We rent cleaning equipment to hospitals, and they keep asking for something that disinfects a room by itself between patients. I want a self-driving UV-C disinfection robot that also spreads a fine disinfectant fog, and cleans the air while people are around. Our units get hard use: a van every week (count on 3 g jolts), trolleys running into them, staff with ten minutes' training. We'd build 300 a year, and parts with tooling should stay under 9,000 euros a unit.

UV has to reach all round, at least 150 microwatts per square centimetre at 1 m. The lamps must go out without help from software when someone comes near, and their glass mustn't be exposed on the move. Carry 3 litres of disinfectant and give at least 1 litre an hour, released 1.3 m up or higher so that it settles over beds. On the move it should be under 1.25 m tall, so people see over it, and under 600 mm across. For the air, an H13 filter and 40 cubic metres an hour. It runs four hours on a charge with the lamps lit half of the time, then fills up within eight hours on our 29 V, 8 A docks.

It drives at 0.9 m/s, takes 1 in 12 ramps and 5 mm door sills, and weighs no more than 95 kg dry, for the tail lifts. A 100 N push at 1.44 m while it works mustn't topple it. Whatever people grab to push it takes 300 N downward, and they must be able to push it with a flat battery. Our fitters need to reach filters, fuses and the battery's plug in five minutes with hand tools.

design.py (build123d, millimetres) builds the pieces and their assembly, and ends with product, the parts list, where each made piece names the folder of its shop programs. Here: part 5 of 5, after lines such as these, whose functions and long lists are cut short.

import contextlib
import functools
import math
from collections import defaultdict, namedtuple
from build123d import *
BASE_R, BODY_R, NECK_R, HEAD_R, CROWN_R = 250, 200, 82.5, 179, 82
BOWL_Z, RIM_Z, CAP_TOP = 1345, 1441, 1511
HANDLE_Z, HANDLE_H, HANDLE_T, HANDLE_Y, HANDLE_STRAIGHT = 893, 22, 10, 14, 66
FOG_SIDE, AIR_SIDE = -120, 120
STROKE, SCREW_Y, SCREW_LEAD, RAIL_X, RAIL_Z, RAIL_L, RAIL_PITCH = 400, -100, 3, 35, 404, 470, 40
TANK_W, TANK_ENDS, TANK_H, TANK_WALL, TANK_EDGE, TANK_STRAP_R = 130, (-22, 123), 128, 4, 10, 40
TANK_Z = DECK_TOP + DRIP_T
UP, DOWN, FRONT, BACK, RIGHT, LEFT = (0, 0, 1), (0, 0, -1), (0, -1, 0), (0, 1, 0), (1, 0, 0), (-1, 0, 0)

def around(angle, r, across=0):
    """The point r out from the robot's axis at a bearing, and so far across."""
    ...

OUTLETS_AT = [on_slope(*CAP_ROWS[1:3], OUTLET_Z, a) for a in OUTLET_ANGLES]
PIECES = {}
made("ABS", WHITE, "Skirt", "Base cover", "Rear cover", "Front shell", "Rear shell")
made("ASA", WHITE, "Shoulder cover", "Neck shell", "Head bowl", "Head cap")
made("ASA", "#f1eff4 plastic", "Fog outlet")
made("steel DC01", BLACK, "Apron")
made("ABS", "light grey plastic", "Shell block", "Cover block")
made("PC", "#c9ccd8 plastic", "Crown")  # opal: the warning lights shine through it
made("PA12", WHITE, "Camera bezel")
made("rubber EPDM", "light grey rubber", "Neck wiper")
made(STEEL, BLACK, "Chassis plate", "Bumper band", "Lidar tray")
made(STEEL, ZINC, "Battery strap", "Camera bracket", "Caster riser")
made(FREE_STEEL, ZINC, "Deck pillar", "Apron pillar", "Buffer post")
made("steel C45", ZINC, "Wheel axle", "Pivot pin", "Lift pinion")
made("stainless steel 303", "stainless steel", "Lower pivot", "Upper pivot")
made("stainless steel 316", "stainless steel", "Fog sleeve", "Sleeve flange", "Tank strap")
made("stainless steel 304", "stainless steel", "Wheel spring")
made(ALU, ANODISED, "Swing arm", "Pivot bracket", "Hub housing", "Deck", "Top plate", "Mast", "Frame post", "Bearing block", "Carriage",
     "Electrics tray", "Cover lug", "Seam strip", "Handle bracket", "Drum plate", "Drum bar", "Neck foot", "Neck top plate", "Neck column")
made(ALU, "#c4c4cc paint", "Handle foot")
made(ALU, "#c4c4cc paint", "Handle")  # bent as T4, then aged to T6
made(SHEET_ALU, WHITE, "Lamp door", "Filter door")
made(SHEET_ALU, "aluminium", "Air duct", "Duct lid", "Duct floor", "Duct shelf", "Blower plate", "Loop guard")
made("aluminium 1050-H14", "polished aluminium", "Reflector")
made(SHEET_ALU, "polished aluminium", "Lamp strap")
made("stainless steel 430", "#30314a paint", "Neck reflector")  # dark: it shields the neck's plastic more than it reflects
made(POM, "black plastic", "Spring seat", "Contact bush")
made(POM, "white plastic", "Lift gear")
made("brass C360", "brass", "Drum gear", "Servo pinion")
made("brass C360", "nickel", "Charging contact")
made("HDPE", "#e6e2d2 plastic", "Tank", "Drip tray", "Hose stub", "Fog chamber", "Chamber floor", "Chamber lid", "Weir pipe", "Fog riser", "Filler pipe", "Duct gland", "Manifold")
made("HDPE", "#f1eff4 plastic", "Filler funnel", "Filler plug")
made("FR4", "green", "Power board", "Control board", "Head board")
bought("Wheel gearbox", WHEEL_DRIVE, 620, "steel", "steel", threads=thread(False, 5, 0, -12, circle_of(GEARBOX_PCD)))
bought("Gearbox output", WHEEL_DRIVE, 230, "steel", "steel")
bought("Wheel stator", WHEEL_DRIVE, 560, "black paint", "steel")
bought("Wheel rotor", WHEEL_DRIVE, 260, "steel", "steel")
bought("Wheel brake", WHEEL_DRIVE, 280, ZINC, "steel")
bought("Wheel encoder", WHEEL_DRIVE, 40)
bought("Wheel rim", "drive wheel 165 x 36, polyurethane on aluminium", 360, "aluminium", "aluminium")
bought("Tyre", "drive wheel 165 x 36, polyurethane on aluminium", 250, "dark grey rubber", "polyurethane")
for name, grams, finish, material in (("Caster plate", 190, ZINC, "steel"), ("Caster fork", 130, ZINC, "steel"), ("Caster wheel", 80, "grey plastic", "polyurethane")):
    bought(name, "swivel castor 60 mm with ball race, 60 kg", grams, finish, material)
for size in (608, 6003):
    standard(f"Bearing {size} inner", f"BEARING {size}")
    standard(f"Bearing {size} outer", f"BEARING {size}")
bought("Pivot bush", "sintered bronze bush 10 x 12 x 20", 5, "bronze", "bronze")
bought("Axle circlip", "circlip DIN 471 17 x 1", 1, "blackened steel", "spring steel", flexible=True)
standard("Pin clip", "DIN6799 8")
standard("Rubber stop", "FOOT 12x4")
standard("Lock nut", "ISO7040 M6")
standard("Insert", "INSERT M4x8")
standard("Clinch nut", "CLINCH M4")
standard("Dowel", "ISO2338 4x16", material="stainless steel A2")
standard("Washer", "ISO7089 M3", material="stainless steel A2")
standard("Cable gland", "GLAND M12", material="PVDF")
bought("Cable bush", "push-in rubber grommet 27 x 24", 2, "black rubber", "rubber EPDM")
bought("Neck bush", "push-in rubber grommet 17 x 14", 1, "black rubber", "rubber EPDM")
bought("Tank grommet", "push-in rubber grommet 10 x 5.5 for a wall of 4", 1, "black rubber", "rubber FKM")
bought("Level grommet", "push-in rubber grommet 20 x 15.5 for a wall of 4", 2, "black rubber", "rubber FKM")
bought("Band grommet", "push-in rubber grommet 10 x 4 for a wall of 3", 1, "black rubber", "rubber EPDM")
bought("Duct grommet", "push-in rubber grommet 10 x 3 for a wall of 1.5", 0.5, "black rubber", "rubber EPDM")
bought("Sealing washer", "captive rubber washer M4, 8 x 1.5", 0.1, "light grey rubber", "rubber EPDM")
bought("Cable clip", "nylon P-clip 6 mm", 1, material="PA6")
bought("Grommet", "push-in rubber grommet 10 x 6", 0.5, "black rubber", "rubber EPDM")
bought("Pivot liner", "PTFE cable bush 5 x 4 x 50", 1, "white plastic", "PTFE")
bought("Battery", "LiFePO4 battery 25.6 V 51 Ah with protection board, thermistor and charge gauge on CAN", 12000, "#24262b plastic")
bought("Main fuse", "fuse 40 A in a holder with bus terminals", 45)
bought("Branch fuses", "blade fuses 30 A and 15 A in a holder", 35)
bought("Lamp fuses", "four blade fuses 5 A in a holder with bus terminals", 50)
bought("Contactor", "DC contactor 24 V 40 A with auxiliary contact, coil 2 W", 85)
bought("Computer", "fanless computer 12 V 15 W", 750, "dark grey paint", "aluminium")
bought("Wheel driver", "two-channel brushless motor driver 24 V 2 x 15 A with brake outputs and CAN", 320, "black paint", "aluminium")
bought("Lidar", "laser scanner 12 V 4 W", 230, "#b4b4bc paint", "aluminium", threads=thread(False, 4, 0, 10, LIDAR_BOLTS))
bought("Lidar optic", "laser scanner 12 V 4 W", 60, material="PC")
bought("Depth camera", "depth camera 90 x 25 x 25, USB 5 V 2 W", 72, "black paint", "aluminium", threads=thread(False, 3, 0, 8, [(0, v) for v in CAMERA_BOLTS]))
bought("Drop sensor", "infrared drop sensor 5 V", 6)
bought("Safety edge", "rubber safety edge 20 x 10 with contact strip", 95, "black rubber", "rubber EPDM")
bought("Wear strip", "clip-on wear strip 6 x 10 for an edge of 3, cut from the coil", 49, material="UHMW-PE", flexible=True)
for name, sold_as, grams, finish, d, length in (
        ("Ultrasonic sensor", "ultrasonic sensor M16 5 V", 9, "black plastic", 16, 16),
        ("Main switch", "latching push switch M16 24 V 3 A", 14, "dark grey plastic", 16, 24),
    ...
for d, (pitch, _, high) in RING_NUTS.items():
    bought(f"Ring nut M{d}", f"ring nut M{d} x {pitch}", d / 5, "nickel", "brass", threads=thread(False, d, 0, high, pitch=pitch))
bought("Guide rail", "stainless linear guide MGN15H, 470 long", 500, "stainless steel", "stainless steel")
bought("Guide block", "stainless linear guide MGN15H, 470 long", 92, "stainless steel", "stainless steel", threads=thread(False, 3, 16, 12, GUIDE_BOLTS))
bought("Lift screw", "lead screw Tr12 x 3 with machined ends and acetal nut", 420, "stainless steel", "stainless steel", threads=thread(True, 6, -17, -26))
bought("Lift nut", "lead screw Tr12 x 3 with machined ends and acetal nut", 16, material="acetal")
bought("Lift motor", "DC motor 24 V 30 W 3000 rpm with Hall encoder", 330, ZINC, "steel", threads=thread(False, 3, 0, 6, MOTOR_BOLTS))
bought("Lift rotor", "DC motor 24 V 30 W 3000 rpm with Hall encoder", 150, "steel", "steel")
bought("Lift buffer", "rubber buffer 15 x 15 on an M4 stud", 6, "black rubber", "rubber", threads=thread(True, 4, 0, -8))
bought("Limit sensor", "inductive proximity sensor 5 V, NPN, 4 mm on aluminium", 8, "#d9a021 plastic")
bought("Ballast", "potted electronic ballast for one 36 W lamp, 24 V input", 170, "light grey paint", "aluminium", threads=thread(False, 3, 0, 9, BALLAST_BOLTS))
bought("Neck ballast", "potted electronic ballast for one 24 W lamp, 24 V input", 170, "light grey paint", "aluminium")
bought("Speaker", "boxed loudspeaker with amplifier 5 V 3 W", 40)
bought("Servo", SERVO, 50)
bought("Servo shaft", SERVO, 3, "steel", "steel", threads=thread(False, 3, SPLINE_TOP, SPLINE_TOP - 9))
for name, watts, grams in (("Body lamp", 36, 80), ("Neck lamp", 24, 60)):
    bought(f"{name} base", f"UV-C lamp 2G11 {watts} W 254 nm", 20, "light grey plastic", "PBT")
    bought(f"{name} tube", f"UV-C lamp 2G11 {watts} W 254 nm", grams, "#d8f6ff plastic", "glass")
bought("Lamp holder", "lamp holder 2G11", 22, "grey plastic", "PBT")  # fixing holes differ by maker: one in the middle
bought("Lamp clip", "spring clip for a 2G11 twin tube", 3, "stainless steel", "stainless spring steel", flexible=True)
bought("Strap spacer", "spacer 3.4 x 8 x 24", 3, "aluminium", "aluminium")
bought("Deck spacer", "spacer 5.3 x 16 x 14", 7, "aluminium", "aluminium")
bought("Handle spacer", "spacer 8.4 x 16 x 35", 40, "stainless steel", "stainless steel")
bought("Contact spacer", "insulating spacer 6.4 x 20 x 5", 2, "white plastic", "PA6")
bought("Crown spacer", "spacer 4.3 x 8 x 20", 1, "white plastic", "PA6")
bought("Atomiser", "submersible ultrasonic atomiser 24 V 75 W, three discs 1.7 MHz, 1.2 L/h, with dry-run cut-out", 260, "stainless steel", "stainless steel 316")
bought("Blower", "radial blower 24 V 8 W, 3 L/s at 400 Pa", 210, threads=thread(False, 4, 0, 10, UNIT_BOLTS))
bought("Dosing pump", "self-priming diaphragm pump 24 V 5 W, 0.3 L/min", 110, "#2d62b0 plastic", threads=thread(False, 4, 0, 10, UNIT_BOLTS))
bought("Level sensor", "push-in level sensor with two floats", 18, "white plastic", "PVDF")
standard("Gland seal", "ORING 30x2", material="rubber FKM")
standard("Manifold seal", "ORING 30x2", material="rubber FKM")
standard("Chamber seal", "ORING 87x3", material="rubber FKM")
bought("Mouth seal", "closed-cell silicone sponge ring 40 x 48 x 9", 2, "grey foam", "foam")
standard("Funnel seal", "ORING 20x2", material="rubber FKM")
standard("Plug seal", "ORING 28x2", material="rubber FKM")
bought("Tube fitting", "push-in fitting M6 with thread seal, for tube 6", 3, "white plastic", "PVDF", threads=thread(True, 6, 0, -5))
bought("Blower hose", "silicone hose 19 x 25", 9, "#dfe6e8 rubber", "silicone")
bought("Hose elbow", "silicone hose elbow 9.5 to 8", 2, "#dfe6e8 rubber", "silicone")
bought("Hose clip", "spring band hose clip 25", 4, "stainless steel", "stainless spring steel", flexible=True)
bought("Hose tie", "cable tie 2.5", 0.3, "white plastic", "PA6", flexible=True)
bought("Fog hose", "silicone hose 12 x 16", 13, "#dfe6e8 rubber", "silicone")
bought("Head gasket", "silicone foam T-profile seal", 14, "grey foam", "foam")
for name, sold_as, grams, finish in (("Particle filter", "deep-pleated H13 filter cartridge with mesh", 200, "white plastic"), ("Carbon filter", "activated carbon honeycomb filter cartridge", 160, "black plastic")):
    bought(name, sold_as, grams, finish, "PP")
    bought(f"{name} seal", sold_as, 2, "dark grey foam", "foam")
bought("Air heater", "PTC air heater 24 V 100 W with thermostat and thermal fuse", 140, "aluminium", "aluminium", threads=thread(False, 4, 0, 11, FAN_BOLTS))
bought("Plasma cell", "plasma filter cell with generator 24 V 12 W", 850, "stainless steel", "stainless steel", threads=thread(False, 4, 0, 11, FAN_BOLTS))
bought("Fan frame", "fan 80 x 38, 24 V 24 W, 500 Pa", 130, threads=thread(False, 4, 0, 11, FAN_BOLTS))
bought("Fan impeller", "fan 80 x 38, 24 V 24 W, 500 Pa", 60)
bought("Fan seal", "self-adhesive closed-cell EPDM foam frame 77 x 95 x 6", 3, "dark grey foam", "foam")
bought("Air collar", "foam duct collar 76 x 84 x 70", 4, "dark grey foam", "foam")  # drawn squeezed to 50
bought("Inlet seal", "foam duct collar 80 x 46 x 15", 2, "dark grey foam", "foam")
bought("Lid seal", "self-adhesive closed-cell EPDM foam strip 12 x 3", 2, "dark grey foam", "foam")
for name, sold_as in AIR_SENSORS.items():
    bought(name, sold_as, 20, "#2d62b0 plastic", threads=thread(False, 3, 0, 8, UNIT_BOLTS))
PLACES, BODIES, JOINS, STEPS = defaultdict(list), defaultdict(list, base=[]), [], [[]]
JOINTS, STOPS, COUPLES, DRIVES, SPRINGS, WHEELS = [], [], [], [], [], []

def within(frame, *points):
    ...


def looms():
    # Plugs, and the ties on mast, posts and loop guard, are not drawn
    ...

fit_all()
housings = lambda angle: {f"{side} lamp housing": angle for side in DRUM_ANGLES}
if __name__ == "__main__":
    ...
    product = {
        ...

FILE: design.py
        "pieces": PIECES,
        "bodies": BODIES,
        "joins": JOINS,
        "joints": JOINTS,
        "stops": STOPS,
        "couples": COUPLES,
        "springs": SPRINGS,
        "drives": DRIVES,
        "rolls": {"along": FRONT, "wheels": WHEELS},
        "tools": [{"on": "Tank-1", "at": [*around(FOG_SIDE, sum(TANK_ENDS) / 2), TANK_Z + TANK_H / 2], "payload_kg": 3}],
        "carries": [{"on": ["Tank-1"], "newtons": 30}],
        # Rails: battery 25.6 V, 6 mm2, 40 A fuse -> bus terminals; the dock contacts feed 29 V, 8 A through two blocking diodes on the power board.
        #   Drive 24 V, 30 A peak, 4 mm2, 30 A fuse: drive contactor -> wheel driver -> each motor, brake and encoder by one 6 mm cable.
        #   Lamps 24 V, 11 A, 2.5 mm2, 15 A fuse: lamp contactor -> four 5 A fuses on the mast -> two ballasts in each housing (3.3 A), and the neck's ballast.
        #   Power board, 3 A fuse: main switch -> 12 V, 2 A (computer, and from it lidar and camera), 5 V, 2 A (sensors, speaker, lights) and the control board's 3.3 V.
        #   Loads 24 V, 12.5 A with all at their peak, 2.5 mm2, 15 A fuse: the power board's stop relay -> control board -> lift bridge (1.6 A), a socket for each
        #     servo (0.5 A) and six low-side switches (atomiser, blower, pump, fan, plasma, heater).
        # Stop button: its two contacts lie in series with a self-holding relay that feeds both contactors and the stop relay, so it cuts all six drives, lamps and fog.
        #   They stay off until the start button is pressed; the computer stays on, and the controller sees the stop. The release knob opens the brakes for pushing.
        # Lamp interlock: the contacts of the three crown and two pod sensors form one loop that holds the lamp contactor in; a person or a broken wire drops it.
        # Lift: the bridge gives 330 N upward but only 50 N downward, which with the neck's weight is 115 N at the window's edge; after a stall on the way down the neck rises again.
        # Control board inputs: lift encoder ("lift"), end sensors, tank empty and full ("level"), air sensors, interlock loop ("head", "pod"), start button ("pod"),
        #   ultrasonic and drop sensors and safety edges ("sensors"), stop, dock voltage and lamp contactor's feedback ("link"); CAN to computer, wheel driver and battery, terminated on the board.
        # Sockets of the control board that take the same plug have supply and ground on the same pins: sensors and servos JST PH, CAN GH, lift XA, loads XH and VH, programming ZH.
        "cables": looms(),
        "order": STEPS[0],
        "show": [
            {"move": {"neck lift": -STROKE, **housings(180)}, "seconds": 1.5},
            {"move": {"roll": 500}, "seconds": 1.5},
            {"move": {"neck lift": 0, **housings(0)}, "seconds": 1.5},
            {"light": True, "seconds": 0.5},
            {"move": {"roll": 0}, "seconds": 1.5}],
        "spec": {"size": [500, 520, 1535], "grams": 75000,
                 "volts": 24, "watts": 320, "run_hours": 4, "hot": {"Air heater-1": 90},  # watts: the mean of a round, with the lamps lit half of the time
                 "loads": [{"on": "Handle-1", "newtons": 300, "way": DOWN, "at": [0, 257, HANDLE_Z]}, {"on": "Head bowl-1", "newtons": 100, "way": BACK, "at": [0, -HEAD_R, RIM_Z]}],
                 "flows": [{"of": "air", "bar": 0.05, "bore": 6,  # the pressure of the fog path's leak test; the blower gives a tenth of it
                            "in": within(PLACES["Chamber lid"][0], (0, 0, 4))[0], "out": within(OUTLETS_AT[0], (0, 0, 2))[0]}]},
    }
